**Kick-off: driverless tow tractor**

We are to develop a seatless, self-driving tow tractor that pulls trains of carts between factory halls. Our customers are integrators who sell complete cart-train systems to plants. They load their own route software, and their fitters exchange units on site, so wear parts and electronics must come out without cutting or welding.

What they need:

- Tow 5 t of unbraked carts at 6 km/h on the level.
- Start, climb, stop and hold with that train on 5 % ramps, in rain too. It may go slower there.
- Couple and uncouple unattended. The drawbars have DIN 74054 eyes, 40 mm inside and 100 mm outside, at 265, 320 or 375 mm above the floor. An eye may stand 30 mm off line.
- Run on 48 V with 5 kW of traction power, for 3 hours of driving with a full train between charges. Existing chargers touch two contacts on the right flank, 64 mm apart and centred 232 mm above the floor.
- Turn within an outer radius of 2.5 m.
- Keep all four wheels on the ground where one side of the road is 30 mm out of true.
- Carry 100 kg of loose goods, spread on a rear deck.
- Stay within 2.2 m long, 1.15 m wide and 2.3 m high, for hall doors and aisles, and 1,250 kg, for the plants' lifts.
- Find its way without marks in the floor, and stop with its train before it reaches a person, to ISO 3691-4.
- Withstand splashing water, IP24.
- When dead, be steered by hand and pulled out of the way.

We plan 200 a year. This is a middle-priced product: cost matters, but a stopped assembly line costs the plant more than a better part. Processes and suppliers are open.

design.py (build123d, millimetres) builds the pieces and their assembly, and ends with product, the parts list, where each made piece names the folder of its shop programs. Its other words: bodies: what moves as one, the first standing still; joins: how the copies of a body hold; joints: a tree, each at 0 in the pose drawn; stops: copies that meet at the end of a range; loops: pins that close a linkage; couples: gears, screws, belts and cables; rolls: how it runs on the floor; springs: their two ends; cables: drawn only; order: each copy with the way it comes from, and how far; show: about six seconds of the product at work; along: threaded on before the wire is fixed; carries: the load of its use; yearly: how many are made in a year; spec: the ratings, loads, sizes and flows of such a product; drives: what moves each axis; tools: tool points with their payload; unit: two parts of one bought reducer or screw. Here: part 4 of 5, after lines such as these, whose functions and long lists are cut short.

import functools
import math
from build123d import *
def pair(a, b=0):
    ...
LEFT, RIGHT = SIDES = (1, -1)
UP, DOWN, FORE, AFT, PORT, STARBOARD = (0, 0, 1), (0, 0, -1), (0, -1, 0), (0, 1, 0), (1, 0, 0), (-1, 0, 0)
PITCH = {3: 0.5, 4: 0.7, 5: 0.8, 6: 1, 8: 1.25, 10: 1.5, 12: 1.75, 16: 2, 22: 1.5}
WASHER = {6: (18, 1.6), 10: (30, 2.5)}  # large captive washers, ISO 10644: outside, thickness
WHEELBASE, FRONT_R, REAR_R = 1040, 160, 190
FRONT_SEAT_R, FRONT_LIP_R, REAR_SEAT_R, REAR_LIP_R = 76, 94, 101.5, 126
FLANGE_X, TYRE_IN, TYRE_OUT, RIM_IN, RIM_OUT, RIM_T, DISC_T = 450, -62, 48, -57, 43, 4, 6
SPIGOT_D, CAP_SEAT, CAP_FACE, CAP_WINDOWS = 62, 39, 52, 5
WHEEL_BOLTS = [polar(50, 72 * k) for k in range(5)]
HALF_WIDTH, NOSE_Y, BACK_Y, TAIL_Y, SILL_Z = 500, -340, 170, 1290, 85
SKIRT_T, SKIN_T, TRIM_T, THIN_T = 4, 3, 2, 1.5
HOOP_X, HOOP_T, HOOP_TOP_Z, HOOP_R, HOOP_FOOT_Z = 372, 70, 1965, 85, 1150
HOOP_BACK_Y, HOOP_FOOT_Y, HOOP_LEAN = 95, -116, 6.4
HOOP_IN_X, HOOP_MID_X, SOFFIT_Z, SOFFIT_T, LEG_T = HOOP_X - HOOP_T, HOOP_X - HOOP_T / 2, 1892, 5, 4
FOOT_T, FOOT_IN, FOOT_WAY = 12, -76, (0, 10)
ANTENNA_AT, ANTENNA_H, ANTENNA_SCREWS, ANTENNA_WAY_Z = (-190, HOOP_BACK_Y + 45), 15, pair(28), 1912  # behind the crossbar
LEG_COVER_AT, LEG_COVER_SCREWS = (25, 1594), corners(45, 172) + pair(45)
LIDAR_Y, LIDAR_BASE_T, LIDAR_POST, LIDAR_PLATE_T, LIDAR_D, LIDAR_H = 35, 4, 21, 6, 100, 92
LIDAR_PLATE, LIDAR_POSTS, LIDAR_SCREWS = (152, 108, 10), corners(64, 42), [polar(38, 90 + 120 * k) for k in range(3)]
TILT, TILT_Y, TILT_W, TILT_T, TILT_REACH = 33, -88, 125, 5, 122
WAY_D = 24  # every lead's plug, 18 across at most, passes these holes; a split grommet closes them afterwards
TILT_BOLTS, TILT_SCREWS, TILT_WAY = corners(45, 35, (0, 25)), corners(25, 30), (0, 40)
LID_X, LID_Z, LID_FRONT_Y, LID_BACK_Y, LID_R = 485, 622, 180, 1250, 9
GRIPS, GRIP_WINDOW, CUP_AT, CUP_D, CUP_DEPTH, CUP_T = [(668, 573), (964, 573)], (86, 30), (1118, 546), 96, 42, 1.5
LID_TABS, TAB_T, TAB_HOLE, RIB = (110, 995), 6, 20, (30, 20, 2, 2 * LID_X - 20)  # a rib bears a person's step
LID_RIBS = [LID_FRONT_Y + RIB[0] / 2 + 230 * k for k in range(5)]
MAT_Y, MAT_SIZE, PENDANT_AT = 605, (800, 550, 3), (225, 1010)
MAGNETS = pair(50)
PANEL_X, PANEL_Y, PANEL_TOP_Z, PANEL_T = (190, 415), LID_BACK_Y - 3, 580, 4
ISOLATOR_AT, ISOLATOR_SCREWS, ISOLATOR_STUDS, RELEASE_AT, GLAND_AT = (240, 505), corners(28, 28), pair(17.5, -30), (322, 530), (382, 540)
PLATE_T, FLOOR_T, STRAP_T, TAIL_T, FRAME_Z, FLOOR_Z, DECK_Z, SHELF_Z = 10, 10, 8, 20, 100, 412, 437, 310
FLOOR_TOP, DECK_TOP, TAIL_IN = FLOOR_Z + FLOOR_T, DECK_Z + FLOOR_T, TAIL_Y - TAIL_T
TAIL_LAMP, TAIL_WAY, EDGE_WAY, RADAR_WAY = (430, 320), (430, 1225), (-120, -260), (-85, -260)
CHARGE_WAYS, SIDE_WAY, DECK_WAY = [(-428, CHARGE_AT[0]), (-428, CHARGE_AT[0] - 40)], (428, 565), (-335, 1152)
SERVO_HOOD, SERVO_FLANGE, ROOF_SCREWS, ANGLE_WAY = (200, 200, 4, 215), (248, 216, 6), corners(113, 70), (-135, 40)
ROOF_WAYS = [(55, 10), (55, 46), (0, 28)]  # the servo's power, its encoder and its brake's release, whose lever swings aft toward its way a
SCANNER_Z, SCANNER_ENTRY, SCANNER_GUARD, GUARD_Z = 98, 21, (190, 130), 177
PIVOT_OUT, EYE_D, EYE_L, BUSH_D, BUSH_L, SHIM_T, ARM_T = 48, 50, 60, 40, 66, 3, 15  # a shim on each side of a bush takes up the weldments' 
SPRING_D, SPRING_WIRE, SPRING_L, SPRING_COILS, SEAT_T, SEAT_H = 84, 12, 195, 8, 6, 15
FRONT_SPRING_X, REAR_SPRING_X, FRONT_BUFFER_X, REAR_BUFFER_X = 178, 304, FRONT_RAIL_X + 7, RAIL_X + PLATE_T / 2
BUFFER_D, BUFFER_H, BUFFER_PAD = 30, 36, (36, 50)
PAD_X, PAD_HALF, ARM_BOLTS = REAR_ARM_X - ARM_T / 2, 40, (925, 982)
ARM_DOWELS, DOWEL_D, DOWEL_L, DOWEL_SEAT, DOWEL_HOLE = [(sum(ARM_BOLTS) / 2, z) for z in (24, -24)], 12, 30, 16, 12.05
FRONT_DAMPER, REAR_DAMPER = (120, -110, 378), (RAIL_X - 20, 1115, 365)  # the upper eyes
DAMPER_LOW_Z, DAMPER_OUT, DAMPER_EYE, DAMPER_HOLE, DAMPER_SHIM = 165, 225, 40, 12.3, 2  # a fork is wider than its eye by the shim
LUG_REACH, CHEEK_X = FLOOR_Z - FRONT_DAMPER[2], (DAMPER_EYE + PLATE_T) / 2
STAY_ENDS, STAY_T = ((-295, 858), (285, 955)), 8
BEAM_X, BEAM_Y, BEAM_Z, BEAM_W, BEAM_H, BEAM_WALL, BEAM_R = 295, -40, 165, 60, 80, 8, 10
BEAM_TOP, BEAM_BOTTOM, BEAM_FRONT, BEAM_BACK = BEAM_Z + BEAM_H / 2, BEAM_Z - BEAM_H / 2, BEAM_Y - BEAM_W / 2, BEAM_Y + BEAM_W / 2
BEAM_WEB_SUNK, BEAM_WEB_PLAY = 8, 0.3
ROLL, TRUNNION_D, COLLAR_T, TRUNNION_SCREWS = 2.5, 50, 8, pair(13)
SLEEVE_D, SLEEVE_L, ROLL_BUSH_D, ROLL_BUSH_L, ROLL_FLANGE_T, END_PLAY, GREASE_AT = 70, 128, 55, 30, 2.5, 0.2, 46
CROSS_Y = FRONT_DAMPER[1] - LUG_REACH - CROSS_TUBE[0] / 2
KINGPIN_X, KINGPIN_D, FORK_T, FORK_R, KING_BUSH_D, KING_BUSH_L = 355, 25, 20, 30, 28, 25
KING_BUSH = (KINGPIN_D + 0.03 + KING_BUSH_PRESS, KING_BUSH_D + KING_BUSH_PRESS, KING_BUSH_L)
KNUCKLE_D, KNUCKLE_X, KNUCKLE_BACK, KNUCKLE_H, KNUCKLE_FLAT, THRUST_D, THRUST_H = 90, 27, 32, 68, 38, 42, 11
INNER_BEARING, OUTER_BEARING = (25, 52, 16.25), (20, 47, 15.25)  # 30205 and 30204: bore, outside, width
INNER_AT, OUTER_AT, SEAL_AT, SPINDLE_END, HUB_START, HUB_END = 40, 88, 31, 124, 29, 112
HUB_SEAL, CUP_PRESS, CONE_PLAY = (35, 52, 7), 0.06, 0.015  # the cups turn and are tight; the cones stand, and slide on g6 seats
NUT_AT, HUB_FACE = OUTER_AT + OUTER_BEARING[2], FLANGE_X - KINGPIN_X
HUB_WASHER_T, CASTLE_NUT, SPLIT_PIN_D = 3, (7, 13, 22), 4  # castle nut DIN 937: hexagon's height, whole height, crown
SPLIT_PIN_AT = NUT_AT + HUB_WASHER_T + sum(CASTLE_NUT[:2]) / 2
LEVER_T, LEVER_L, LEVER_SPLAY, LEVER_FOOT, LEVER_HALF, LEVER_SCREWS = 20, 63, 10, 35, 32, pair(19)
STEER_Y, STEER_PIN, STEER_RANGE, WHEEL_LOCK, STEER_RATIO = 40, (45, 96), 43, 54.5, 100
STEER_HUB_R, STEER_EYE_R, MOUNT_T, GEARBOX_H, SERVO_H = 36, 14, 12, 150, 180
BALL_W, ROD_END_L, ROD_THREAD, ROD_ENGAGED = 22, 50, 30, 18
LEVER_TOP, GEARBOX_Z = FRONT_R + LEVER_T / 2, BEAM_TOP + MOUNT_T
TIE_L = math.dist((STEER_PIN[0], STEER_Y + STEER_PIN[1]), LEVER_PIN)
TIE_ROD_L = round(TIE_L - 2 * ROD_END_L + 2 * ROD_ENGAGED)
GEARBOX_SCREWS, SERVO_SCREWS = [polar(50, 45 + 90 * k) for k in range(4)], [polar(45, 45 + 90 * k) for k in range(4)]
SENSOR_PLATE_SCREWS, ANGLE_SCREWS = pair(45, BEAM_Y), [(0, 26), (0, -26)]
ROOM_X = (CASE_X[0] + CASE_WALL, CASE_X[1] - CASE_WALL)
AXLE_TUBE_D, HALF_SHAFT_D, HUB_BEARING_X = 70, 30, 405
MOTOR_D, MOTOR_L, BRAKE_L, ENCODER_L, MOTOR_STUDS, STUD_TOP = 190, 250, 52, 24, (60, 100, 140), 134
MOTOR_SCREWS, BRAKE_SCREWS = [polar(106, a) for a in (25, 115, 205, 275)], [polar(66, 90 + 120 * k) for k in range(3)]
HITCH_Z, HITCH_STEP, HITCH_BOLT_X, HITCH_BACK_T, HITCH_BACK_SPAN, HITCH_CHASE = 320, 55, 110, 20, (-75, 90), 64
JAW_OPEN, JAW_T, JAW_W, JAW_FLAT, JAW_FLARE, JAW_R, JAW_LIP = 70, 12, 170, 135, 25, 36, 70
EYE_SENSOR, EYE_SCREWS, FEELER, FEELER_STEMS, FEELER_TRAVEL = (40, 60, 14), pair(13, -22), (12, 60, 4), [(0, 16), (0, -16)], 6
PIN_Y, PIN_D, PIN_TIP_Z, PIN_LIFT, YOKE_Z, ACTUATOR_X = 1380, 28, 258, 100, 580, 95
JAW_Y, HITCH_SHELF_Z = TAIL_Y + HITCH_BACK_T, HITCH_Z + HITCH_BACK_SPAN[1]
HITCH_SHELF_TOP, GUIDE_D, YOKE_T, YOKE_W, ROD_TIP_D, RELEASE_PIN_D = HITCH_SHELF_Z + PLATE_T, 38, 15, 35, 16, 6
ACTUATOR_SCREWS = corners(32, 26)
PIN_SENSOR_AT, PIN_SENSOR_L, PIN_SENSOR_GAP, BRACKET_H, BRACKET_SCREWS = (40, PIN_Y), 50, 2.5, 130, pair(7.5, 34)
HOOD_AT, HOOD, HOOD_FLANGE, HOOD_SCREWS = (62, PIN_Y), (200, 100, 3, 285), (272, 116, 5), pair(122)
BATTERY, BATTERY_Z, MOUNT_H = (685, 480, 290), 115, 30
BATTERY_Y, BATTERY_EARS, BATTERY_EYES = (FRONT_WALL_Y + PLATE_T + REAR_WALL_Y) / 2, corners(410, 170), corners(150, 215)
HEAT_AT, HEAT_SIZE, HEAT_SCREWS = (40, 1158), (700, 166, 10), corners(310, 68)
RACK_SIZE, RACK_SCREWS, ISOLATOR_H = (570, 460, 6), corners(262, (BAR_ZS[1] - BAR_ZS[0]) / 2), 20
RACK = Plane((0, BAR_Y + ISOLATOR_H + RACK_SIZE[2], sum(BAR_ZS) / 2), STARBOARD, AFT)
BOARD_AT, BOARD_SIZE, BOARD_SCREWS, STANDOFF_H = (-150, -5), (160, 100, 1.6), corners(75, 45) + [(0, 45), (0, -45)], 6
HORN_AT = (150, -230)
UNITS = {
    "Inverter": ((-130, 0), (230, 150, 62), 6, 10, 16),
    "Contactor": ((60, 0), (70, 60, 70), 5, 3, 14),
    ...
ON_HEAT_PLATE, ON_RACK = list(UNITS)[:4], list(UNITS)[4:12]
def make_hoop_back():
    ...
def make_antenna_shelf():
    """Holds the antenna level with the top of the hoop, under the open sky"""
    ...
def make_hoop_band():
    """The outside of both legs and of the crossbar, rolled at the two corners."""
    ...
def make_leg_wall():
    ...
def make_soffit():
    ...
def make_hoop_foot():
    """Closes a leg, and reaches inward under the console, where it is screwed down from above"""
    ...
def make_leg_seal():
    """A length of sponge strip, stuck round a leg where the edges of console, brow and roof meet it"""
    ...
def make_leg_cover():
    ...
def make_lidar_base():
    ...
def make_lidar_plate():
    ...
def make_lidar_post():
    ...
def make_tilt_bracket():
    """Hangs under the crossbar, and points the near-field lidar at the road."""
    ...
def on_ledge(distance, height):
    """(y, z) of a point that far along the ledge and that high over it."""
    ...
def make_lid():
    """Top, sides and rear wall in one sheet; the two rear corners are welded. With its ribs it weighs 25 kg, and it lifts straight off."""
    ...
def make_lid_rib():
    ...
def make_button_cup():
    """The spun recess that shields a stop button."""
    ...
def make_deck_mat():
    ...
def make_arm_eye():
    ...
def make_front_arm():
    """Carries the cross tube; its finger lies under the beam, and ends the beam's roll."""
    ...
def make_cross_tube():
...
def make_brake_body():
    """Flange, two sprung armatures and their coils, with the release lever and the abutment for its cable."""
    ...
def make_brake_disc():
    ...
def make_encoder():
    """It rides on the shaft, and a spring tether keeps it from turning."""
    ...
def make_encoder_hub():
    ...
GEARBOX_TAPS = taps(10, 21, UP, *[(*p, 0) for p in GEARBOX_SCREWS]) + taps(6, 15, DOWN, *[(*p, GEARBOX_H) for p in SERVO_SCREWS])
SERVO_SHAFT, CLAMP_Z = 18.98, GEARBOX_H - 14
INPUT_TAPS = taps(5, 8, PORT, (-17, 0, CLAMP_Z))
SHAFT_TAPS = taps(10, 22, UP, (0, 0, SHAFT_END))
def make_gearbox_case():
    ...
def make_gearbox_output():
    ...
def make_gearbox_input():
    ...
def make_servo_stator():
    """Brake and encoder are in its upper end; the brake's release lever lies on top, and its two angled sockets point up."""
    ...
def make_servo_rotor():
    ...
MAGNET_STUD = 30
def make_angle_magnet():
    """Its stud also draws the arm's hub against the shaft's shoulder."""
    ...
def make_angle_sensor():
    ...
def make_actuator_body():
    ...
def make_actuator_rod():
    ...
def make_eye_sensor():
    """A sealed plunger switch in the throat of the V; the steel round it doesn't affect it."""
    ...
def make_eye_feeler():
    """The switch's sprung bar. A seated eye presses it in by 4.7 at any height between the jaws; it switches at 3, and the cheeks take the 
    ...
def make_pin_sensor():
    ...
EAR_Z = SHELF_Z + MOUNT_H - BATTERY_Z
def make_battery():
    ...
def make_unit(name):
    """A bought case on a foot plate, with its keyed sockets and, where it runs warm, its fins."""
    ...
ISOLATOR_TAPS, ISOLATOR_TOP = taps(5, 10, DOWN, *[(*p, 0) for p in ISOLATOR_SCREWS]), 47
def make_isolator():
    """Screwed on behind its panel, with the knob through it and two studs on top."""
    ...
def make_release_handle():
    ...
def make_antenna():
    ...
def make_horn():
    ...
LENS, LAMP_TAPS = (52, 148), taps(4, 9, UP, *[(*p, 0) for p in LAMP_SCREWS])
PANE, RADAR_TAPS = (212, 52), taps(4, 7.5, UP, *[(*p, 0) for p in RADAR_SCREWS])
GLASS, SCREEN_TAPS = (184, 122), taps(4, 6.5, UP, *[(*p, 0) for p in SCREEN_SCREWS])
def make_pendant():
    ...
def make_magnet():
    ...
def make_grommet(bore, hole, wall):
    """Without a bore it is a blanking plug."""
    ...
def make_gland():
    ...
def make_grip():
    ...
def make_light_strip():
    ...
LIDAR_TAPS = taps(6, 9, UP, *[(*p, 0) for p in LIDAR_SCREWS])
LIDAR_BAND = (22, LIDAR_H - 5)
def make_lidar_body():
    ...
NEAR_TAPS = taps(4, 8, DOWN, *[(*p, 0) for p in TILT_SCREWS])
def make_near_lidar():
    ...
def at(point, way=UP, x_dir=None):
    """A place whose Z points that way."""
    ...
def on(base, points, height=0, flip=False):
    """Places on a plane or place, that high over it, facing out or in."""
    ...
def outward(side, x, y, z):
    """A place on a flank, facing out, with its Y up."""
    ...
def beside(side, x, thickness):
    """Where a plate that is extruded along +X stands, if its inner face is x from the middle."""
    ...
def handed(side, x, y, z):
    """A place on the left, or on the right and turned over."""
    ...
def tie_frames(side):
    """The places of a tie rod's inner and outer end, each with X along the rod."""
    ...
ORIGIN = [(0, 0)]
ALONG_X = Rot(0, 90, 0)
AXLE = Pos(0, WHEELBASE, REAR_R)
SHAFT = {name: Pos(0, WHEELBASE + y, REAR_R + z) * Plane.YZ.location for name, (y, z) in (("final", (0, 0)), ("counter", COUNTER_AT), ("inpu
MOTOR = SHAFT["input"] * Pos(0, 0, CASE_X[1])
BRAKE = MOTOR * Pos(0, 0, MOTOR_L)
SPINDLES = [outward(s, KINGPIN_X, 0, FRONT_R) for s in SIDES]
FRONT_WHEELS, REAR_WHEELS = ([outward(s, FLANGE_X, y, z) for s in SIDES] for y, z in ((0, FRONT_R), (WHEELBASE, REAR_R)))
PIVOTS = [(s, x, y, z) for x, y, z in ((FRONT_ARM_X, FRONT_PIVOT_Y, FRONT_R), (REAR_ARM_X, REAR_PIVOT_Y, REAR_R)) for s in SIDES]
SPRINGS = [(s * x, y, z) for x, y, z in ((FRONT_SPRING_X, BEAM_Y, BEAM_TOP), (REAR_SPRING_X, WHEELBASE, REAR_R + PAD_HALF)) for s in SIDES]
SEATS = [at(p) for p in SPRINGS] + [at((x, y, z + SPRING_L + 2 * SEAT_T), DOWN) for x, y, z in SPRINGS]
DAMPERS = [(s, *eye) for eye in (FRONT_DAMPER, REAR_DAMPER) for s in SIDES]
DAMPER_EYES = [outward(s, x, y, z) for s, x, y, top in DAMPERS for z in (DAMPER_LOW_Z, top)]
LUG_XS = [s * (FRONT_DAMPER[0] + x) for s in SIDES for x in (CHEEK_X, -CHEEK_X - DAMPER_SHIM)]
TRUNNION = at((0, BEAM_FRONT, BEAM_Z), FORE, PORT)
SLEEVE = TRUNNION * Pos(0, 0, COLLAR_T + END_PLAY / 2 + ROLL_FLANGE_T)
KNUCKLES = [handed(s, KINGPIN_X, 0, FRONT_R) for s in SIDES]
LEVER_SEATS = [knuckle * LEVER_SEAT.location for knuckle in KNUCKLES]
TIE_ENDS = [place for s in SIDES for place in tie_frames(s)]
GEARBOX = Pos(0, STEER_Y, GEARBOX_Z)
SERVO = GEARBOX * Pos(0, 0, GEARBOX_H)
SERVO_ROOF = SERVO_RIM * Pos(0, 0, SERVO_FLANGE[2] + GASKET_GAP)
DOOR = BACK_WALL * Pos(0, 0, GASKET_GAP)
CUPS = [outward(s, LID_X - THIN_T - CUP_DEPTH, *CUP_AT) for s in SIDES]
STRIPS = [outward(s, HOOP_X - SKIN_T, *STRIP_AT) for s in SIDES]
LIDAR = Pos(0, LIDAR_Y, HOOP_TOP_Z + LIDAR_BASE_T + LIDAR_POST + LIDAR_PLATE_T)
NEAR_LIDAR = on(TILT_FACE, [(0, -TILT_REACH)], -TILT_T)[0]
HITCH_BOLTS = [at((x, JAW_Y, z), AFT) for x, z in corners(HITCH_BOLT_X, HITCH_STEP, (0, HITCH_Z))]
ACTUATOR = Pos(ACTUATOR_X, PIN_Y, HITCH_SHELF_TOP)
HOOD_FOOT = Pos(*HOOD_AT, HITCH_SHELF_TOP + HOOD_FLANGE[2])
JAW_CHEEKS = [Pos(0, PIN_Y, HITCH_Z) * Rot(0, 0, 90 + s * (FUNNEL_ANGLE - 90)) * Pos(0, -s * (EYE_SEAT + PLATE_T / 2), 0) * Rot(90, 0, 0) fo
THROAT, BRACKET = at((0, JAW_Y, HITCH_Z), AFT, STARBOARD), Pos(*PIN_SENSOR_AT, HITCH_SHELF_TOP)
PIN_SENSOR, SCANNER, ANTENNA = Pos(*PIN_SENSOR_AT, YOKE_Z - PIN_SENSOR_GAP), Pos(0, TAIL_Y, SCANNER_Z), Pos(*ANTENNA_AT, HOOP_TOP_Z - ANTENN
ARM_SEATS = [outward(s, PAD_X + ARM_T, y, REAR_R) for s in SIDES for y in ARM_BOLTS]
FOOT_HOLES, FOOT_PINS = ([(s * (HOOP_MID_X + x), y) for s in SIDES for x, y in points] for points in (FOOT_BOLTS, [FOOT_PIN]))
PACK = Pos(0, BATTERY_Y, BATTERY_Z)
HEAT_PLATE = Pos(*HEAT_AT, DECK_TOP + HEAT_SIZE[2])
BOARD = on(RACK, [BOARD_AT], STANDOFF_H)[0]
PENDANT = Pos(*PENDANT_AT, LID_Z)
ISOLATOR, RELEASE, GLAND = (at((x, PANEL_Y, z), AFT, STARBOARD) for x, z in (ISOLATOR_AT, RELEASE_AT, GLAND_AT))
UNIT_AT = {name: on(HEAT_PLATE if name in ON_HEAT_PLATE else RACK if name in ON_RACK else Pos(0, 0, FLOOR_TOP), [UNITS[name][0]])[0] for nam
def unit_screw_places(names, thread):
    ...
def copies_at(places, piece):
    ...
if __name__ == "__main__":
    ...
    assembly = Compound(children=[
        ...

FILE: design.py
        at((0, HOOP_BACK_Y, HOOP_FOOT_Z), FORE, PORT) * make_hoop_back(),  # Hoop back-1
        Pos() * make_hoop_band(),  # Hoop band-1
        *copies_at([beside(s, HOOP_IN_X, LEG_T) for s in SIDES], make_leg_wall()),  # Leg wall
        Pos(0, 0, SOFFIT_Z) * make_soffit(),  # Soffit-1
        *copies_at([handed(s, HOOP_MID_X, 0, HOOP_FOOT_Z + FOOT_T / 2) for s in SIDES], make_hoop_foot()),  # Hoop foot
        *copies_at(on(Plane.XY, FOOT_HOLES, HOOP_FOOT_Z + FOOT_T), make_washer_screw(10, 25)),  # Hoop bolt
        *copies_at(on(Plane.XY, pair(HOOP_MID_X)), make_leg_seal()),  # Leg seal
        ANTENNA * make_antenna(),  # Antenna-1
        ANTENNA * make_antenna_shelf(),  # Antenna shelf-1
        at((ANTENNA_AT[0], HOOP_BACK_Y, ANTENNA_WAY_Z), AFT) * make_grommet(7.4, WAY_D, SKIN_T),  # Antenna grommet-1
        *copies_at(on(ANTENNA, ANTENNA_SCREWS, 6), make_button_screw(4, 12)),  # Antenna screw
        *copies_at(STRIPS, make_light_strip()),  # Light strip
        *copies_at([beside(s, HOOP_IN_X - TRIM_T, TRIM_T) * Pos(0, *LEG_COVER_AT) for s in SIDES], make_leg_cover()),  # Leg cover
        *copies_at([p for s in SIDES for p in on(outward(s, HOOP_IN_X, *LEG_COVER_AT), LEG_COVER_SCREWS, -TRIM_T, True)], make_button_screw(4, 6)),  # Leg screw
        Pos(0, LIDAR_Y, HOOP_TOP_Z) * make_lidar_base(),  # Lidar base-1
        *copies_at(on(LIDAR, LIDAR_POSTS, -LIDAR_POST - LIDAR_PLATE_T), make_lidar_post()),  # Lidar post
        LIDAR * Pos(0, 0, -LIDAR_PLATE_T) * make_lidar_plate(),  # Lidar plate-1
        *copies_at(on(Pos(0, LIDAR_Y, HOOP_TOP_Z), LIDAR_POSTS, -SKIN_T, True), make_clinch_nut(6)),  # Lidar nut
        *copies_at(on(LIDAR, LIDAR_POSTS), make_cap_screw(6, 40)),  # Lidar bolt
        LIDAR * make_lidar_body(),  # Lidar-1
        LIDAR * Pos(0, 0, LIDAR_BAND[0]) * make_ring(LIDAR_D - 6, LIDAR_D, LIDAR_BAND[1] - LIDAR_BAND[0]),  # Lidar window-1
        *copies_at(on(LIDAR, LIDAR_SCREWS, -LIDAR_PLATE_T, True), make_cap_screw(6, 12)),  # Lidar screw
        Pos() * make_tilt_bracket(),  # Tilt bracket-1
        *copies_at(on(Plane.XY, TILT_BOLTS, SOFFIT_Z - TILT_T, True), make_button_screw(5, 10)),  # Tilt bolt
        NEAR_LIDAR * make_near_lidar(),  # Near lidar-1
        *copies_at(on(NEAR_LIDAR, TILT_SCREWS, TILT_T), make_button_screw(4, 10)),  # Tilt screw

        Pos() * make_lid(),  # Lid-1
        *copies_at([at((0, y, LID_Z - THIN_T - RIB[1] / 2), PORT, AFT) for y in LID_RIBS], make_lid_rib()),  # Lid rib
        *copies_at(CUPS, make_button_cup()),  # Button cup
        *copies_at([outward(s, LID_X, *p) for s in SIDES for p in GRIPS] + on(DOOR, ORIGIN, THIN_T), make_grip()),  # Grip
        *copies_at([outward(s, LID_X, *on_ledge(d, TAB_HOLE)) for s in SIDES for d in LID_TABS], make_button_screw(6, 10)),  # Lid screw
        Pos(0, MAT_Y, LID_Z) * make_deck_mat(),  # Deck mat-1
        PENDANT * make_pendant(),  # Pendant-1
        *copies_at(on(PENDANT, MAGNETS), make_magnet()),  # Magnet
        GLAND * make_gland(),  # Gland-1
        on(GLAND, ORIGIN, -PANEL_T, True)[0] * make_nut(12, 6),  # Gland nut-1
        ISOLATOR * Pos(0, 0, -PANEL_T) * make_isolator(),  # Isolator-1
        *copies_at(on(ISOLATOR, ISOLATOR_SCREWS), make_cap_screw(5, 12)),  # Isolator screw
        RELEASE * make_release_handle(),  # Release handle-1
        Pos(0, LIDAR_Y, HOOP_TOP_Z) * make_grommet(7.4, WAY_D, SKIN_T),  # Hoop grommet-1
        at((*TILT_WAY, SOFFIT_Z), DOWN) * make_grommet(6.4, WAY_D, SOFFIT_T),  # Soffit grommet-1
        *copies_at(on(Plane.XY, CHARGE_WAYS, SHELF_Z), make_grommet(10.4, WAY_D, FLOOR_T)),  # Charge grommet
        SERVO_ROOF * Pos(*ROOF_WAYS[0], SKIN_T) * make_grommet(10.4, WAY_D, SKIN_T),  # Servo grommet-1
        *copies_at(on(SERVO_ROOF, ROOF_WAYS[1:], SKIN_T), make_grommet(6.4, WAY_D, SKIN_T)),  # Roof grommet
        *copies_at(on(Plane.XY, [EDGE_WAY, RADAR_WAY, ANGLE_WAY], FLOOR_TOP) + on(Plane.XY, pair(*TAIL_WAY), DECK_TOP) + on(Plane.XY, pair(*SIDE_WAY), SHELF_Z), make_grommet(5.4, WAY_D, FLOOR_T)),  # Plate grommet
        Pos(*DECK_WAY, DECK_TOP) * make_grommet(14, WAY_D, FLOOR_T),  # Deck grommet-1
        Pos(*PIN_SENSOR_AT, HITCH_SHELF_TOP) * make_grommet(10.4, WAY_D, PLATE_T),  # Hitch grommet-1
        *copies_at([at((0, TAIL_IN, z), AFT) for z in (HITCH_Z, SCANNER_Z + SCANNER_ENTRY)], make_ring(16, WAY_D + 0.09, TAIL_T)),  # Tail bush

        *copies_at([outward(s, x - EYE_L / 2, y, z) for s, x, y, z in PIVOTS], make_arm_eye()),  # Arm eye
        *copies_at([outward(s, x - EYE_L / 2, y, z) for s, x, y, z in PIVOTS], make_ring(24, BUSH_D + 0.09, EYE_L)),  # Pivot bush
        *copies_at([outward(s, x - BUSH_L / 2, y, z) for s, x, y, z in PIVOTS], make_ring(16.2, 23.95, BUSH_L)),  # Pivot sleeve
        *copies_at([outward(s, x + start, y, z) for start in (-BUSH_L / 2 - SHIM_T, BUSH_L / 2) for s, x, y, z in PIVOTS], make_ring(16.2, 28, SHIM_T)),  # Pivot shim
        *copies_at([outward(s, x - BUSH_L / 2 - SHIM_T - PLATE_T, y, z) * Rot(180, 0, 0) for s, x, y, z in PIVOTS], make_hex_bolt(16, 120)),  # Pivot bolt
        *copies_at([outward(s, x + BUSH_L / 2 + SHIM_T + PLATE_T, y, z) for s, x, y, z in PIVOTS], make_nut(16, 14.8, 4.8)),  # Pivot nut
        *copies_at(SEATS, make_spring_seat()),  # Spring seat
        *copies_at([seat * Pos(0, 0, SEAT_H) for seat in SEATS], make_cap_screw(8, 25)),  # Seat screw
        *copies_at([Pos(x, y, z + SEAT_T) for x, y, z in SPRINGS[:2]], make_front_spring()),  # Front spring
        *copies_at([Pos(x, y, z + SEAT_T) for x, y, z in SPRINGS[2:]], make_rear_spring()),  # Rear spring
        *copies_at(on(Plane.XY, pair(FRONT_BUFFER_X, BEAM_Y), BEAM_TOP) + on(AXLE, pair(REAR_BUFFER_X), PAD_HALF), make_bobbin(BUFFER_D, BUFFER_H, 8, 10, False)),  # Buffer
        *copies_at([Pos(x, *FRONT_DAMPER[1:]) for x in LUG_XS] + [Pos(x, FRONT_DAMPER[1], DAMPER_LOW_Z) * Rot(90, 0, 0) for x in LUG_XS], make_damper_lug()),  # Damper lug
        *copies_at([Pos(s * (x - CHEEK_X - DAMPER_SHIM), y, z) for s, x, y, z in DAMPERS[2:]], make_damper_hanger()),  # Damper hanger
        *copies_at([Pos(s * x, y, DAMPER_LOW_Z) for s, x, y, z in DAMPERS], make_damper_tube()),  # Damper tube
        *copies_at([Pos(s * x, y, z) for s, x, y, z in DAMPERS], make_damper_rod()),  # Damper rod
        *copies_at([eye * Pos(0, 0, -DAMPER_EYE / 2) for eye in DAMPER_EYES], make_ring(DAMPER_HOLE, 18, DAMPER_EYE)),  # Damper sleeve
        *copies_at([eye * Pos(0, 0, -DAMPER_EYE / 2 - DAMPER_SHIM) for eye in DAMPER_EYES], make_ring(DAMPER_HOLE, 24, DAMPER_SHIM)),  # Damper shim
        *copies_at([eye * Pos(0, 0, DAMPER_EYE / 2 + PLATE_T) for eye in DAMPER_EYES], make_hex_bolt(12, 80)),  # Damper bolt
        *copies_at([on(eye, ORIGIN, -DAMPER_EYE / 2 - DAMPER_SHIM - PLATE_T, True)[0] for eye in DAMPER_EYES], make_nut(12, 10.8, 3.6)),  # Damper nut

        Pos(0, CROSS_Y, BEAM_Z) * make_cross_tube(),  # Cross tube-1
        SLEEVE * make_pendulum_sleeve(),  # Pendulum sleeve-1
        *copies_at([SLEEVE * Pos(0, 0, -ROLL_FLANGE_T), on(SLEEVE, ORIGIN, SLEEVE_L + ROLL_FLANGE_T, True)[0]], make_roll_bush()),  # Pendulum bush
        TRUNNION * make_trunnion(),  # Trunnion-1
        TRUNNION * Pos(0, 0, TRUNNION_END) * make_trunnion_plate(),  # Trunnion plate-1
        *copies_at(on(TRUNNION, TRUNNION_SCREWS, TRUNNION_END + PLATE_T), make_cap_screw(10, 25)),  # Trunnion screw
        Pos(0, BEAM_Y, BEAM_Z) * make_front_beam(),  # Front beam-1
        *copies_at([outward(s, BEAM_X - BEAM_WEB_SUNK, BEAM_Y, BEAM_Z) for s in SIDES], make_beam_web()),  # Beam web
        *copies_at([Pos(s * x, y, z) for s, x, y, z in PIVOTS[:2]], make_front_arm()),  # Front arm
        *copies_at([handed(s, KINGPIN_X, 0, BEAM_Z + k * (BEAM_H + FORK_T) / 2) for s in SIDES for k in (1, -1)], make_fork_plate()),  # Fork plate
        Pos(0, STEER_Y, BEAM_TOP) * make_gearbox_mount(),  # Gearbox mount-1
        *copies_at([Pos(s * KINGPIN_X, 0, BEAM_BOTTOM - FORK_T) for s in SIDES], make_kingpin()),  # Kingpin
        *copies_at([outward(s, KINGPIN_X + LOCK_GROOVE[2] + 16, 0, BEAM_TOP + FORK_T / 2) for s in SIDES], make_set_screw(8, 16)),  # Kingpin lock
        *copies_at(KNUCKLES, make_lock_stop()),  # Lock stop
        *copies_at(KNUCKLES, make_knuckle()),  # Knuckle
        *copies_at([p * at((-KNUCKLE_BACK, 0, 0), STARBOARD) for p in KNUCKLES] + [SLEEVE * at((0, -SLEEVE_D / 2, GREASE_AT), FORE)], make_grease_nipple()),  # Grease nipple
        *copies_at([Pos(s * KINGPIN_X, 0, FRONT_R + z) for s in SIDES for z in (KNUCKLE_H / 2 - 1 - KING_BUSH_L, 1 - KNUCKLE_H / 2)], make_ring(*KING_BUSH)),  # Kingpin bush
        *copies_at([Pos(s * KINGPIN_X, 0, FRONT_R + KNUCKLE_H / 2) for s in SIDES], make_ring(KINGPIN_D + 0.3, THRUST_D, THRUST_H - 3.5)),  # Thrust race
        *copies_at([Pos(s * KINGPIN_X, 0, FRONT_R + KNUCKLE_H / 2) for s in SIDES], make_thrust_seal()),  # Thrust seal
        *copies_at([Pos(s * KINGPIN_X, 0, BEAM_TOP - 3.5) for s in SIDES], make_ring(KINGPIN_D, THRUST_D, 3.5)),  # Thrust washer
        *copies_at([seat * Rot(90, 0, 0) for seat in LEVER_SEATS], make_steering_lever()),  # Steering lever
        *copies_at([p for seat in LEVER_SEATS for p in on(seat, LEVER_SCREWS, LEVER_FOOT)], make_cap_screw(10, 50)),  # Lever screw
        *copies_at(SPINDLES, make_front_hub()),  # Front hub
        *copies_at([p * Pos(0, 0, SEAL_AT) for p in SPINDLES], make_lip_seal(*HUB_SEAL)),  # Hub seal
        *copies_at([p * Pos(0, 0, INNER_AT) for p in SPINDLES], make_bearing_cone(*INNER_BEARING)),  # Inner cone
        *copies_at([p * Pos(0, 0, INNER_AT) for p in SPINDLES], make_bearing_cup(*INNER_BEARING)),  # Inner cup
        *copies_at([on(p, ORIGIN, NUT_AT, True)[0] for p in SPINDLES], make_bearing_cone(*OUTER_BEARING)),  # Outer cone
        *copies_at([on(p, ORIGIN, NUT_AT, True)[0] for p in SPINDLES], make_bearing_cup(*OUTER_BEARING)),  # Outer cup
        *copies_at([p * Pos(0, 0, NUT_AT) for p in SPINDLES], make_ring(17, 30, HUB_WASHER_T)),  # Hub washer
        *copies_at([p * Pos(0, 0, NUT_AT + HUB_WASHER_T) for p in SPINDLES], make_castle_nut()),  # Hub nut
        *copies_at([p * Pos(0, 0, SPLIT_PIN_AT) for p in SPINDLES], make_split_pin()),  # Split pin
        *copies_at(SPINDLES, make_grease_cap()),  # Grease cap
        GEARBOX * make_gearbox_case(),  # Steering gearbox-1
        GEARBOX * make_gearbox_output(),  # Gearbox output-1
        GEARBOX * make_gearbox_input(),  # Gearbox input-1
        *copies_at(on(GEARBOX, GEARBOX_SCREWS, -MOUNT_T, True), make_cap_screw(10, 30)),  # Gearbox screw
        SERVO * make_servo_stator(),  # Steering stator-1
        SERVO * make_servo_rotor(),  # Steering rotor-1
        GEARBOX * at((-SERVO_SHAFT / 2 - 6, 0, CLAMP_Z), STARBOARD) * make_set_screw(5, 6),  # Hub set screw-1
        *copies_at(on(SERVO, SERVO_SCREWS, 8), make_cap_screw(6, 20)),  # Servo screw
        Pos(0, STEER_Y, FRONT_R) * make_centre_arm(),  # Centre arm-1
        Pos(0, STEER_Y, LEVER_TOP - LEVER_T) * make_arm_hub(),  # Arm hub-1
        at((0, STEER_Y, LEVER_TOP - LEVER_T), DOWN) * make_angle_magnet(),  # Angle magnet-1
        *copies_at([tie_frames(s)[0] * Pos((TIE_L - TIE_ROD_L) / 2, 0, 0) * ALONG_X for s in SIDES], make_tie_rod()),  # Tie rod
        *copies_at(TIE_ENDS, make_rod_end()),  # Rod end
        *copies_at(TIE_ENDS, make_rod_end_ball()),  # Rod end ball
        *copies_at([p * Pos(ROD_END_L, 0, 0) * ALONG_X * Rot(0, 0, 30) for p in TIE_ENDS], make_nut(12, 6)),  # Jam nut
        *copies_at([p * Pos(0, 0, BALL_W / 2) for p in TIE_ENDS], make_hex_bolt(12, 60)),  # Rod bolt
        *copies_at([on(p, ORIGIN, -BALL_W / 2 - LEVER_T, True)[0] for p in TIE_ENDS], make_nut(12, 10.8, 3.6)),  # Rod nut
        Pos(0, 0, BEAM_BOTTOM - STRAP_T) * make_sensor_plate(),  # Sensor plate-1
        *copies_at(on(Plane.XY, SENSOR_PLATE_SCREWS, BEAM_BOTTOM - STRAP_T, True), make_cap_screw(8, 16)),  # Sensor plate screw
        Pos(0, STEER_Y, BEAM_BOTTOM) * make_angle_sensor(),  # Angle sensor-1
        *copies_at(on(Pos(0, STEER_Y, BEAM_BOTTOM), ANGLE_SCREWS, 3), make_cap_screw(4, 10)),  # Angle screw

        AXLE * make_axle_housing(),  # Axle housing-1
        SHAFT["final"] * make_differential(),  # Differential-1
        SHAFT["counter"] * make_countershaft(),  # Countershaft-1
        SHAFT["input"] * make_input_shaft(),  # Input shaft-1
        REAR_WHEELS[0] * make_half_shaft(LEFT),  # Left half shaft-1
        REAR_WHEELS[1] * make_half_shaft(RIGHT),  # Right half shaft-1
        *copies_at([SHAFT["final"] * Pos(0, 0, x) for x in (ROOM_X[0] - 15, ROOM_X[1])], make_ball_bearing(40.04, 68, 15)),  # Differential bearing
        *copies_at([SHAFT["counter"] * Pos(0, 0, x) for x in (ROOM_X[0] - 15, ROOM_X[1])], make_ball_bearing(25.04, 52, 15)),  # Countershaft bearing
        *copies_at([SHAFT["input"] * Pos(0, 0, x) for x in (ROOM_X[0] - 15, ROOM_X[1])], make_ball_bearing(20.04, 47, 15)),  # Input bearing
        *copies_at([outward(s, HUB_BEARING_X, WHEELBASE, REAR_R) for s in SIDES], make_ball_bearing(35.04, 72, 17)),  # Axle bearing
        *copies_at([outward(s, HUB_BEARING_X + 28, WHEELBASE, REAR_R) * Rot(180, 0, 0) for s in SIDES], make_lip_seal(44, 72, 8)),  # Axle seal
        MOTOR * make_motor_housing(),  # Motor housing-1
        MOTOR * make_motor_stator(),  # Motor stator-1
        MOTOR * make_motor_rotor(),  # Motor rotor-1
        *copies_at([MOTOR * Pos(0, 0, z) for z in (5, MOTOR_L - 20)], make_ball_bearing(25.04, 52, 15)),  # Motor bearing
        *copies_at(on(MOTOR, MOTOR_SCREWS, 12), make_cap_screw(10, 30)),  # Motor screw
        BRAKE * make_brake_body(),  # Brake-1
        BRAKE * make_brake_disc(),  # Brake disc-1
        *copies_at(on(BRAKE, BRAKE_SCREWS, BRAKE_L), make_cap_screw(8, 65)),  # Brake screw

        BRAKE * Pos(0, 0, BRAKE_L) * make_encoder(),  # Encoder-1
        BRAKE * Pos(0, 0, BRAKE_L) * make_encoder_hub(),  # Encoder hub-1
        BRAKE * at((0, -9, BRAKE_L + ENCODER_LOCK_Z), FORE) * make_set_screw(3, 4),  # Encoder lock-1
        *copies_at(on(BRAKE, ENCODER_SCREWS, BRAKE_L + TETHER_T), make_cap_screw(4, 8)),  # Encoder screw
        *copies_at([Pos(s * x, y, z) for s, x, y, z in PIVOTS[2:]], make_rear_arm()),  # Rear arm
        *copies_at([outward(s, PAD_X - DOWEL_SEAT, y, REAR_R + z) for s in SIDES for y, z in ARM_DOWELS], make_pin(DOWEL_D, DOWEL_L, 1.2)),  # Arm dowel
        *copies_at(ARM_SEATS, make_ring(17, 30, 3)),  # Arm washer
        *copies_at([p * Pos(0, 0, 3) for p in ARM_SEATS], make_hex_bolt(16, 45)),  # Arm bolt
        Pos(*STAY_ENDS[0], REAR_R - PAD_HALF) * make_stay_tab(),  # Stay tab-1
        Pos(0, 0, REAR_R - PAD_HALF - STAY_T) * make_lateral_stay(),  # Lateral stay-1
        *copies_at(on(Plane.XY, STAY_ENDS, REAR_R - PAD_HALF - STAY_T, True), make_hex_bolt(12, 25)),  # Stay bolt

        *copies_at(FRONT_WHEELS, make_rim(FRONT_SEAT_R, FRONT_LIP_R)),  # Front rim
        *copies_at(FRONT_WHEELS, make_tyre(FRONT_SEAT_R, FRONT_LIP_R, FRONT_R, 22)),  # Front tyre
        *copies_at(FRONT_WHEELS, make_front_cap()),  # Front cap
        *copies_at(REAR_WHEELS, make_rim(REAR_SEAT_R, REAR_LIP_R)),  # Rear rim
        *copies_at(REAR_WHEELS, make_tyre(REAR_SEAT_R, REAR_LIP_R, REAR_R, 26)),  # Rear tyre
        *copies_at(REAR_WHEELS, make_rear_cap()),  # Rear cap
        *copies_at([p for wheel in FRONT_WHEELS + REAR_WHEELS for p in on(wheel, WHEEL_BOLTS, DISC_T)], make_hex_bolt(12, 20)),  # Wheel bolt
        *copies_at([wheel * Pos(0, 0, CAP_FACE) for wheel in FRONT_WHEELS + REAR_WHEELS], make_sunk_screw(20)),  # Cap screw

        Pos(0, TAIL_Y, HITCH_Z) * make_hitch_back(),  # Hitch back-1
        *copies_at([Pos(0, JAW_Y, HITCH_Z + k * JAW_OPEN / 2) * Rot(0, 90 - 90 * k, 0) for k in (1, -1)], make_jaw_plate()),  # Jaw plate
        *copies_at(JAW_CHEEKS, make_jaw_cheek()),  # Jaw cheek
        Pos(0, 0, HITCH_SHELF_Z) * make_hitch_shelf(),  # Hitch shelf-1
        *copies_at(HITCH_BOLTS, make_ring(17, 30, 3)),  # Hitch washer
        *copies_at([p * Pos(0, 0, 3) for p in HITCH_BOLTS], make_hex_bolt(16, 40)),  # Hitch bolt
        Pos(0, PIN_Y, HITCH_SHELF_TOP) * make_pin_guide(),  # Pin guide-1
        Pos(0, PIN_Y, PIN_TIP_Z) * make_hitch_pin(),  # Hitch pin-1
        ACTUATOR * make_actuator_body(),  # Actuator-1
        ACTUATOR * make_actuator_rod(),  # Actuator rod-1
        *copies_at(on(ACTUATOR, ACTUATOR_SCREWS, 6), make_cap_screw(6, 16)),  # Actuator screw
        Pos(0, PIN_Y, YOKE_Z) * make_yoke(),  # Yoke-1
        Pos(0, PIN_Y, YOKE_Z + YOKE_T) * make_cap_screw(10, 30),  # Yoke screw-1
        at((ACTUATOR_X, PIN_Y + YOKE_W / 2, YOKE_Z + YOKE_T / 2), AFT, PORT) * make_release_pin(),  # Release pin-1
        BRACKET * make_sensor_bracket(),  # Sensor bracket-1
        *copies_at(on(BRACKET, BRACKET_SCREWS, SKIN_T), make_cap_screw(5, 12)),  # Bracket screw
        PIN_SENSOR * make_pin_sensor(),  # Pin sensor-1
        *copies_at([BRACKET * Pos(0, 0, BRACKET_H + z) for z in (SKIN_T, -6)], make_nut(12, 6)),  # Sensor nut
        Pos(*HOOD_AT, HITCH_SHELF_TOP) * make_hood_flange(),  # Hood flange-1
        HOOD_FOOT * Pos(0, 0, HOOD[3] / 2) * make_hood_tube(),  # Hood tube-1
        HOOD_FOOT * Pos(0, 0, HOOD[3]) * make_hood_top(),  # Hood top-1
        *copies_at(on(HOOD_FOOT, HOOD_SCREWS), make_wing_screw()),  # Hood screw
        THROAT * make_eye_sensor(),  # Eye sensor-1
        THROAT * make_eye_feeler(),  # Eye feeler-1
        *copies_at(on(THROAT, EYE_SCREWS, 8), make_cap_screw(5, 16)),  # Eye screw

        PACK * make_battery(),  # Battery-1
        *copies_at(on(PACK, BATTERY_EARS, EAR_Z - MOUNT_H), make_bobbin(40, MOUNT_H, 8, 10)),  # Battery mount
        *copies_at(on(PACK, BATTERY_EARS, EAR_Z + 6), make_cap_screw(8, 16)),  # Battery screw
        Pos(*HEAT_AT, DECK_TOP) * make_heat_plate(),  # Heat plate-1
        *copies_at(on(HEAT_PLATE, HEAT_SCREWS), make_cap_screw(8, 20)),  # Heat plate screw
        UNIT_AT["Inverter"] * make_unit("Inverter"),  # Inverter-1
        UNIT_AT["Contactor"] * make_unit("Contactor"),  # Contactor-1
        UNIT_AT["Fuse holder"] * make_unit("Fuse holder"),  # Fuse holder-1
        UNIT_AT["Branch fuse"] * make_unit("Branch fuse"),  # Branch fuse-1
        *copies_at(unit_screw_places(ON_HEAT_PLATE, 6), make_cap_screw(6, 12)),  # Inverter screw
        *copies_at(unit_screw_places(ON_HEAT_PLATE, 5), make_cap_screw(5, 12)),  # Switchgear screw
        RACK.location * make_electronics_plate(),  # Electronics plate-1
        *copies_at(on(RACK, RACK_SCREWS, -RACK_SIZE[2] - ISOLATOR_H), make_bobbin(25, ISOLATOR_H, 6, 8)),  # Plate mount
        *copies_at(on(RACK, RACK_SCREWS), make_cap_screw(6, 12)),  # Plate screw
        UNIT_AT["Computer"] * make_unit("Computer"),  # Computer-1
        UNIT_AT["Ethernet switch"] * make_unit("Ethernet switch"),  # Ethernet switch-1
        UNIT_AT["Router"] * make_unit("Router"),  # Router-1
        UNIT_AT["Safety controller"] * make_unit("Safety controller"),  # Safety controller-1
        UNIT_AT["Steering drive"] * make_unit("Steering drive"),  # Steering drive-1
        UNIT_AT["Converter 24 V"] * make_unit("Converter 24 V"),  # Converter 24 V-1
        UNIT_AT["Converter 12 V"] * make_unit("Converter 12 V"),  # Converter 12 V-1
        UNIT_AT["Fuse box"] * make_unit("Fuse box"),  # Fuse box-1
        UNIT_AT["Inertial unit"] * make_unit("Inertial unit"),  # Inertial unit-1
        *copies_at(unit_screw_places(ON_RACK, 5), make_cap_screw(5, 10)),  # Computer screw
        *copies_at(unit_screw_places(UNITS, 4), make_cap_screw(4, 8)),  # Unit screw
        BOARD * make_control_board(),  # Control board-1
        *copies_at(on(BOARD, BOARD_SCREWS, -STANDOFF_H - RACK_SIZE[2]), make_ring(3, 4.2, STANDOFF_H + RACK_SIZE[2])),  # Standoff
        *copies_at(on(BOARD, BOARD_SCREWS, BOARD_SIZE[2]), make_button_screw(3, 6)),  # Board screw
        Pos(*HORN_AT, FLOOR_TOP) * make_horn(),  # Horn-1
        Pos(*HORN_AT, FLOOR_TOP + 3) * make_cap_screw(8, 12),  # Horn screw-1
    ])

# ---------------------------------------------------------------- product

WHITE, BLACK, FRAME_PAINT, ZINC = "#f1f2f3 paint", "#16181c paint", "#26282c paint", "zinc steel"
S235, S355, SPONGE = "mild steel S235", "structural steel S355", "foam"


def made(material, finish, *names):
    return {name: {"folder": name.lower().replace(" ", "_"), "material": material, "finish": finish} for name in names}


def bought(name, finish, grams, tapped=(), studs=(), **more):
    threads = [{"male": male, "d": d, "pitch": PITCH[d], "from": list(a), "to": list(b)} for male, listed in ((False, tapped), (True, studs)) for d, a, b in listed]
    return {"bought": name, "finish": finish, "grams": grams, **({"threads": threads} if threads else {}), **more}


def standard(sizes):
    return {name: {"bought": size} for size, names in sizes.items() for name in names.split(", ")}


def c(name, *numbers):
    """Copies of a piece, by their numbers."""
    return [f"{name}-{k}" for k in numbers or (1,)]


def n(name, count, first=1):
    """So many copies of a piece in a row."""
    return c(name, *range(first, first + count))


def one(*names):
    return [f"{name}-1" for name in names]


TRANSAXLE = "transaxle gearbox 25:1, two helical stages and differential, 1000 N m, IP65"
TRACTION = "induction motor 48 V 5 kW, 2500 rpm, 19 N m rated, 40 N m peak, with thermistor, IP65"
STEER_GEAR, STEER_MOTOR = "planetary gearbox 100:1, size 120, 260 N m rated, 416 N m peak, shaft 25 h7, IP65", "servo motor 48 V 750 W, 2.4 N m rated, with encoder and 3.2 N m spring brake with release lever, IP65"
BRAKE_UNIT = "two-stage spring-applied brake 24 V 40 W, 16 + 9 N m, with release lever and release switch, IP65"
ENCODER_UNIT, EYE_UNIT = "safety encoder 1024 lines, 24 V, PL d, two outputs, on a spring tether, IP65", "plunger switch 24 V with a sprung bar, 6 mm travel, IP67"
ACTUATOR_UNIT = "linear actuator 24 V 40 W, 750 N, 100 mm, self-locking, with end switches and their signals, IP66"
DAMPER_UNIT = "adjustable twin-tube damper, 1 to 6 N s/mm, 60 mm stroke, with rebound buffer and sleeved eyes"  # set to 5 in front and 2 behind
RADAR_UNIT, SCANNER_UNIT = "safety radar 24 V 5 W, PL d, 9 m, 120 degrees, IP67", "outdoor safety laser scanner 24 V 7 W, PL d, 4 m, IP67"
BUSH_UNIT, ROD_END_UNIT = "rubber-metal pivot bush 16 x 40 x 60/66", "rod end SI 12, sealed, with spacer sleeves"
LAMP_UNIT, LIDAR_UNIT = "LED combination lamp 24 V 6 W, white, red and amber on separate wires, IP67", "16-beam lidar 10 W, powered over Ethernet (802.3af), IP67"
SCREEN_UNIT, CHARGE_UNIT = "8 inch touch screen 24 V 8 W, IP65", "charging contact plate 60 V 100 A, two poles with potted 25 mm2 leads, IP67"
PANEL_THREAD = taps(22, 16, DOWN, (0, 0, 0))
DARK, GREY, LIGHT = "#1d1f23 plastic", "#55595f paint", "aluminium"

PIECES = {
    **made(S235, FRAME_PAINT, "Bay floor", "Left bay rail", "Right bay rail", "Cable tray", "Front bulkhead", "Rear bulkhead", "Front rail", "Rear rail", "Front member", "Pivot lug", "Tower floor", "Rear deck", "Bumper arm",
           "Tower post", "Tower bar", "Head plate", "Ballast plate", "Front beam", "Gearbox mount", "Arm eye", "Stay tab", "Hitch shelf", "Hood tube", "Hood top", "Hood flange",
           "Servo hood", "Servo flange", "Servo roof", "Ballast shelf", "Damper lug", "Damper hanger", "Buffer pad", "Tow eye"),
    **made(S355, FRAME_PAINT, "Front arm", "Rear arm", "Fork plate", "Lateral stay", "Hitch back", "Jaw plate", "Jaw cheek", "Cross tube", "Pendulum sleeve", "Lock stop"),
    **made("alloy steel 42CrMo4", FRAME_PAINT, "Trunnion"),
    **made(S235, WHITE, "Nose", "Left skirt", "Right skirt", "Shoulder", "Left tower side", "Right tower side", "Tower back", "Brow", "Tail plate", "Lid tab", "Skirt tab", "Switch panel", "Door hook", "Scanner guard"),
    **made("steel DC01", WHITE, "Button cup", "Lid", "Back door", "Vent baffle"),
    **made(S235, BLACK, "Front cover", "Left cheek", "Right cheek", "Hoop front", "Hoop back", "Hoop band", "Leg wall", "Soffit", "Hoop foot", "Leg cover", "Tilt bracket", "Antenna shelf"),
    **made(S355, GREY, "Bumper rail"),
    **made(S355, WHITE, "Lid rib"),
    **made(S355, ZINC, "Centre arm", "Yoke", "Trunnion plate"),
    **made(S235, ZINC, "Sensor plate", "Spring seat", "Sensor bracket", "Scanner pad"),
    **made("steel C45", ZINC, "Front hub", "Tie rod"),
    **made("alloy steel 42CrMo4", ZINC, "Knuckle", "Arm hub", "Steering lever"),
    **made("alloy steel 42CrMo4", "chrome", "Kingpin", "Hitch pin"),
    **made("aluminium 6061-T6", LIGHT, "Lidar base", "Lidar post", "Lidar plate", "Heat plate", "Grease cap"),
    **made("aluminium 5052-H32", LIGHT, "Electronics plate"),
    **made("phosphor bronze", "bronze", "Pin guide"),
    **made("spring steel", "#b3261e paint", "Front spring", "Rear spring"),
    **made("ASA", "#f1f2f3 plastic", "Front cap", "Rear cap"),
    **made("rubber EPDM", "black rubber", "Deck mat"),
    **made(SPONGE, "black rubber", "Door gasket", "Roof gasket"),
    **made("FR4", "#1c6b34 plastic", "Control board"),
    **made(S235, FRAME_PAINT, "Beam web"),
    # Every screw and set screw without a lock nut goes in with medium threadlocker; the lever screws are of class 12.9.
    **standard({
        "ISO4762 M4x8": "Screen screw, Encoder screw, Unit screw", "ISO4762 M4x10": "Lamp screw, Radar screw, Angle screw", "ISO4762 M4x25": "Tail lamp screw",
        "ISO4762 M5x10": "Computer screw", "ISO4762 M5x12": "Switchgear screw, Isolator screw, Bracket screw", "ISO4762 M5x16": "Eye screw",
        "ISO4762 M6x12": "Plate screw, Lidar screw, Inverter screw", "ISO4762 M6x16": "Actuator screw, Charge screw, Scanner screw", "ISO4762 M6x20": "Servo screw", "ISO4762 M6x40": "Lidar bolt",
        "ISO4762 M8x12": "Horn screw", "ISO4762 M8x16": "Sensor plate screw, Battery screw, Skirt screw", "ISO4762 M8x20": "Bumper screw, Heat plate screw, Pad screw", "ISO4762 M8x25": "Seat screw", "ISO4762 M8x65": "Brake screw",
        "ISO4762 M10x25": "Trunnion screw", "ISO4762 M10x30": "Gearbox screw, Motor screw, Yoke screw", "ISO4762 M10x50": "Lever screw",
        "ISO7380 M4x6": "Leg screw", "ISO7380 M4x10": "Socket screw, Tilt screw", "ISO7380 M4x12": "Antenna screw", "ISO7380 M5x10": "Door screw, Edge screw, Tilt bolt",
        "CLINCH M4": "Socket nut", "CLINCH M5": "Door nut", "CLINCH M6": "Cover nut, Charge nut, Lidar nut", "STUD M6x12": "Cover pin", "ISO2338 8x20": "Hoop pin", "ISO2338 12x30": "Arm dowel",
        "ISO7380 M6x10": "Lid screw", "ISO7045 M3x6": "Board screw", "ISO10642 M6x20": "Cap screw", "ISO4026 M8x16": "Kingpin lock", "STANDOFF M3x12": "Standoff",
        "ISO4017 M12x20": "Wheel bolt", "ISO4017 M12x25": "Stay bolt", "ISO4017 M12x60": "Rod bolt", "ISO4017 M12x80": "Damper bolt", "ISO4017 M16x40": "Hitch bolt",
        "ISO4017 M16x45": "Arm bolt", "ISO4017 M16x120": "Ballast bolt, Pivot bolt", "ISO7040 M12": "Rod nut, Damper nut", "ISO7040 M16": "Pivot nut", "ISO4035 M12x1": "Sensor nut",
        "GLAND M12": "Gland", "ISO4035 M12x1.5": "Gland nut", "ISO4035 M12": "Jam nut", "ISO7089 M16": "Hub washer, Hitch washer, Arm washer", "ISO4026 M5x6": "Hub set screw", "ISO4026 M3x4": "Encoder lock", "MAGNET 40x6": "Magnet"}),
    **{name: bought("wing screw DIN 316 M6 x 12", ZINC, 11, studs=taps(6, 12, DOWN, (0, 0, 0))) for name in ("Hood screw", "Roof screw")},
    **{name: bought(f"socket screw M{d} x {length} with large captive washer, ISO 10644", ZINC, grams, studs=taps(d, length - WASHER[d][1], DOWN, (0, 0, 0)))
       for name, d, length, grams in (("Cover screw", 6, 12, 8), ("Hoop bolt", 10, 25, 38))},
    "Hub nut": bought("castle nut DIN 937 M16 x 1.5", ZINC, 21, threads=[{"male": False, "d": 16, "pitch": 1.5, "from": [0, 0, 0], "to": [0, 0, CASTLE_NUT[1]]}]),
    "Split pin": bought("split pin ISO 1234 4 x 28", ZINC, 3, set=True),
    "Release pin": bought("ball-lock pin 6 x 35 with push button", "steel", 28),
    "Grease nipple": bought("grease nipple DIN 71412 M6", ZINC, 3, studs=taps(6, NIPPLE_THREAD, DOWN, (0, 0, 0))),
    "Damper tube": bought(DAMPER_UNIT, BLACK, 750), "Damper rod": bought(DAMPER_UNIT, "chrome", 300), "Damper sleeve": bought(DAMPER_UNIT, ZINC, 43),
    "Pendulum bush": bought("flanged bronze bush with grease pockets 50 x 55 x 30", "bronze", 135),
    "Pivot bush": bought(BUSH_UNIT, "black rubber", 150), "Pivot sleeve": bought(BUSH_UNIT, ZINC, 125),
    "Pivot shim": bought("shim 16 x 28, picked from a set of 0.5 to 6", ZINC, 10), "Damper shim": bought("shim 12 x 24, picked from a set of 0.5 to 4", ZINC, 5),
    "Buffer": bought("bump buffer 30 x 36 with M8 stud", "black rubber", 48, studs=taps(8, 10, DOWN, (0, 0, 0))),
    "Battery mount": bought("anti-vibration mount 40 x 30, M8", "black rubber", 90, taps(8, 12.8, DOWN, (0, 0, MOUNT_H)), taps(8, 10, DOWN, (0, 0, 0))),
    "Plate mount": bought("anti-vibration mount 25 x 20, M6", "black rubber", 28, taps(6, 9.6, DOWN, (0, 0, ISOLATOR_H)), taps(6, 8, DOWN, (0, 0, 0))),
    "Kingpin bush": bought("wrapped bronze bush with grease pockets 25 x 28 x 25", "bronze", 25), "Thrust seal": bought("V-ring seal VS-40, NBR", "black rubber", 5, material="rubber NBR"),
    "Thrust race": bought("thrust ball bearing 51105", "steel", 38), "Thrust washer": bought("thrust ball bearing 51105", "steel", 21),
    "Inner cone": bought("tapered roller bearing 30205", "steel", 100), "Inner cup": bought("tapered roller bearing 30205", "steel", 55),
    "Outer cone": bought("tapered roller bearing 30204", "steel", 80), "Outer cup": bought("tapered roller bearing 30204", "steel", 45),
    "Hub seal": bought("radial shaft seal 35 x 52 x 7, NBR", "black rubber", 14),
    "Rod end": bought(ROD_END_UNIT, ZINC, 85, taps(12, 24, STARBOARD, (ROD_END_L, 0, 0))), "Rod end ball": bought(ROD_END_UNIT, "steel", 25),
    "Steering gearbox": bought(STEER_GEAR, GREY, 5800, GEARBOX_TAPS), "Gearbox output": bought(STEER_GEAR, "steel", 3200, SHAFT_TAPS), "Gearbox input": bought(STEER_GEAR, "steel", 250, INPUT_TAPS),
    "Steering stator": bought(STEER_MOTOR, BLACK, 2900), "Steering rotor": bought(STEER_MOTOR, "steel", 900),
    "Angle magnet": bought("magnet carrier with M10 stud", "steel", 63, studs=taps(10, MAGNET_STUD, DOWN, (0, 0, 0))),
    "Angle sensor": bought("absolute magnetic angle sensor 24 V 0.5 W, two channels, PL d, IP67", DARK, 45),
    "Axle housing": bought(TRANSAXLE, GREY, 46000, AXLE_TAPS), "Differential": bought(TRANSAXLE, "steel", 8200), "Countershaft": bought(TRANSAXLE, "steel", 4300),
    "Input shaft": bought(TRANSAXLE, "steel", 480), "Left half shaft": bought(TRANSAXLE, "steel", 5000, FLANGE_TAPS), "Right half shaft": bought(TRANSAXLE, "steel", 3200, FLANGE_TAPS),
    "Differential bearing": bought(TRANSAXLE, "steel", 190), "Countershaft bearing": bought(TRANSAXLE, "steel", 130), "Input bearing": bought(TRANSAXLE, "steel", 105),
    "Axle bearing": bought(TRANSAXLE, "steel", 290), "Axle seal": bought(TRANSAXLE, "black rubber", 30),
    "Motor housing": bought(TRACTION, LIGHT, 8000, MOTOR_TAPS), "Motor stator": bought(TRACTION, "copper", 17000), "Motor rotor": bought(TRACTION, "steel", 10000),
    "Motor bearing": bought(TRACTION, "steel", 130),
    "Brake": bought(BRAKE_UNIT, BLACK, 5200, BRAKE_TAPS), "Brake disc": bought(BRAKE_UNIT, "#7a5c3a plastic", 320),
    "Encoder": bought(ENCODER_UNIT, DARK, 130), "Encoder hub": bought(ENCODER_UNIT, "steel", 25, ENCODER_TAPS),
    "Front rim": bought("solid rubber wheel 320 x 110 on a 6 inch rim, 600 kg", DARK, 3400), "Front tyre": bought("solid rubber wheel 320 x 110 on a 6 inch rim, 600 kg", "black rubber", 7000),
    "Rear rim": bought("solid rubber wheel 15 x 4.5-8, 800 kg", DARK, 5200), "Rear tyre": bought("solid rubber wheel 15 x 4.5-8, 800 kg", "black rubber", 9200),
    "Actuator": bought(ACTUATOR_UNIT, DARK, 1100), "Actuator rod": bought(ACTUATOR_UNIT, "chrome", 250),
    "Eye sensor": bought(EYE_UNIT, "#e6b800 paint", 90), "Eye feeler": bought(EYE_UNIT, "steel", 28),
    "Pin sensor": bought("inductive safety sensor M12 x 1, 24 V, 4 mm range, PL d, IP67", "chrome", 30, threads=[{"male": True, "d": 12, "pitch": 1, "from": [0, 0, 0], "to": [0, 0, -PIN_SENSOR_L]}]),
    "Battery": bought("LiFePO4 battery 51.2 V 210 Ah, 400 A peak, with protection, thermistors, precharge, key input, isolated CAN and lifting eyes, IP65", "#3d5a80 paint", 85000),
    "Inverter": bought("traction inverter 48 V 350 A, with precharge from its key input, safe torque off and isolated CAN, IP65", LIGHT, 3400),
    "Contactor": bought("sealed DC contactor 48 V 250 A, coil 24 V 4 W, with mirror contact", DARK, 550),
    "Isolator": bought("sealed panel battery isolator switch 60 V 300 A, lockable", "#b3261e plastic", 330, ISOLATOR_TAPS), "Fuse holder": bought("covered fuse holder with 300 A 80 V fuse", DARK, 160),
    "Release handle": bought("turn-to-lock T-handle with twin Bowden cables", "#e6b800 plastic", 150, studs=PANEL_THREAD),
    "Branch fuse": bought("covered fuse holder with 60 A 80 V fuse", DARK, 70),
    "Computer": bought("fanless vehicle computer 24 V 60 W, IP65", GREY, 2900), "Ethernet switch": bought("PoE Ethernet switch 12 V 4 W, with a booster that feeds 30 W to its four M12 ports (802.3af), IP67", "#2f4f7f paint", 380),
    "Router": bought("5G, Wi-Fi and GNSS router 12 V 8 W, IP54", DARK, 260), "Antenna": bought("low puck antenna for 5G, Wi-Fi and GNSS, with sealing pad, IP67", DARK, 110),
    "Safety controller": bought("safety controller 24 V 10 W, two channels, PL d, with speed monitor and relay outputs, IP65", "#e6b800 plastic", 750),
    "Steering drive": bought("servo drive 48 V 20 A, 60 A peak, with safe torque off, brake output and isolated CAN, IP65", BLACK, 700),
    "Converter 24 V": bought("isolated converter 48 V to 24 V, 360 W, IP67", LIGHT, 800), "Converter 12 V": bought("isolated converter 48 V to 12 V, 60 W, IP67", LIGHT, 380),
    "Fuse box": bought("fuse box 58 V, six blade fuses, IP66", DARK, 170), "Inertial unit": bought("inertial unit and safety inclinometer 24 V 1 W, two channels, PL d, IP67", "#c96a1b paint", 110),
    **{name: bought(f"split cable grommet {size}", "black rubber", grams, material="rubber EPDM") for name, size, grams in (
        ("Hoop grommet", "7 x 24 for 3 mm sheet", 5), ("Antenna grommet", "7 x 24 for 3 mm sheet", 5), ("Soffit grommet", "6 x 24 for 5 mm sheet", 6), ("Roof grommet", "6 x 24 for 3 mm sheet", 5),
        ("Servo grommet", "10 x 24 for 3 mm sheet", 4), ("Charge grommet", "10 x 24 for 10 mm plate", 7), ("Hitch grommet", "10 x 24 for 10 mm plate", 7), ("Plate grommet", "5 x 24 for 10 mm plate", 8),
        ("Deck grommet", "14 x 24 for 10 mm plate", 6))},
    "Tail bush": bought("split cable bush 16 x 24 x 20", "black rubber", 6, material="rubber EPDM"),
    "Blanking plug": bought("blanking plug 22 for 3 mm sheet", "#f1f2f3 rubber", 4, material="rubber EPDM"),
    **{name: bought(f"self-adhesive EPDM sponge strip {size}, cut to length", "black rubber", grams, material=SPONGE) for name, size, grams in (
        ("Leg seal", "15 x 6", 10), ("Console seal", "15 x 6", 8), ("Corner seal", "15 x 6", 0.4), ("Lid seal", "20 x 14", 40))},
    "Horn": bought("disc horn 24 V 36 W", BLACK, 260),
    "Lamp": bought(LAMP_UNIT, LIGHT, 260, LAMP_TAPS), "Lamp lens": bought(LAMP_UNIT, "#d4dae2 plastic", 60),
    "Radar": bought(RADAR_UNIT, LIGHT, 620, RADAR_TAPS), "Radome": bought(RADAR_UNIT, "#101114 plastic", 40),
    "Rear scanner": bought(SCANNER_UNIT, "#e6b800 paint", 750), "Side scanner": bought(SCANNER_UNIT, BLACK, 750), "Scanner window": bought(SCANNER_UNIT, "#15171b plastic", 40),
    "Screen": bought(SCREEN_UNIT, "#34373c plastic", 850, SCREEN_TAPS), "Screen glass": bought(SCREEN_UNIT, "#5d666e plastic", 110),
    "Push button": bought("push button 22 mm, 24 V, IP65", "chrome", 45, studs=PANEL_THREAD), "Selector": bought("selector switch 22 mm, 24 V, IP65", "chrome", 55, studs=PANEL_THREAD),
    "Side button": bought("emergency stop button 22 mm with guard collar, two channels, IP65", "#8f1d18 plastic", 80, studs=PANEL_THREAD),
    "Stop button": bought("emergency stop button 22 mm, two channels, IP65", "#8f1d18 plastic", 60, studs=PANEL_THREAD),
    "Legend plate": bought("blank legend plate for 22 mm controls", LIGHT, 5), "Button nut": bought("panel nut M22 x 1.5", "steel", 9, taps(22, 6, UP, (0, 0, 0))),
    "Socket panel": bought("panel with two-pole key switch and service socket, 60 V, IP65", DARK, 140), "Pendant": bought("wired pendant with joystick, stop button and 2.7 m of free lead, 24 V", DARK, 620),
    "Grip": bought("snap-in recessed grip 86 x 30", "#77797d plastic", 16, material="PA6"), "Light strip": bought("LED light strip 24 V 4 W, IP67", "#e8ecef plastic", 110),
    "Lidar": bought(LIDAR_UNIT, LIGHT, 820, LIDAR_TAPS), "Lidar window": bought(LIDAR_UNIT, "#15171b plastic", 70),
    "Near lidar": bought("near-field lidar 8 W, powered over Ethernet (802.3af), IP67", DARK, 680, NEAR_TAPS),
    "Safety edge": bought("safety contact edge 24 V, two channels, on its track", "#33363a plastic", 900),
    "Charge plate": bought(CHARGE_UNIT, DARK, 480), "Charge pad": bought(CHARGE_UNIT, "copper", 340),
}

DAMPER_FIXING = ("Damper sleeve", "Damper shim", "Damper bolt", "Damper nut")
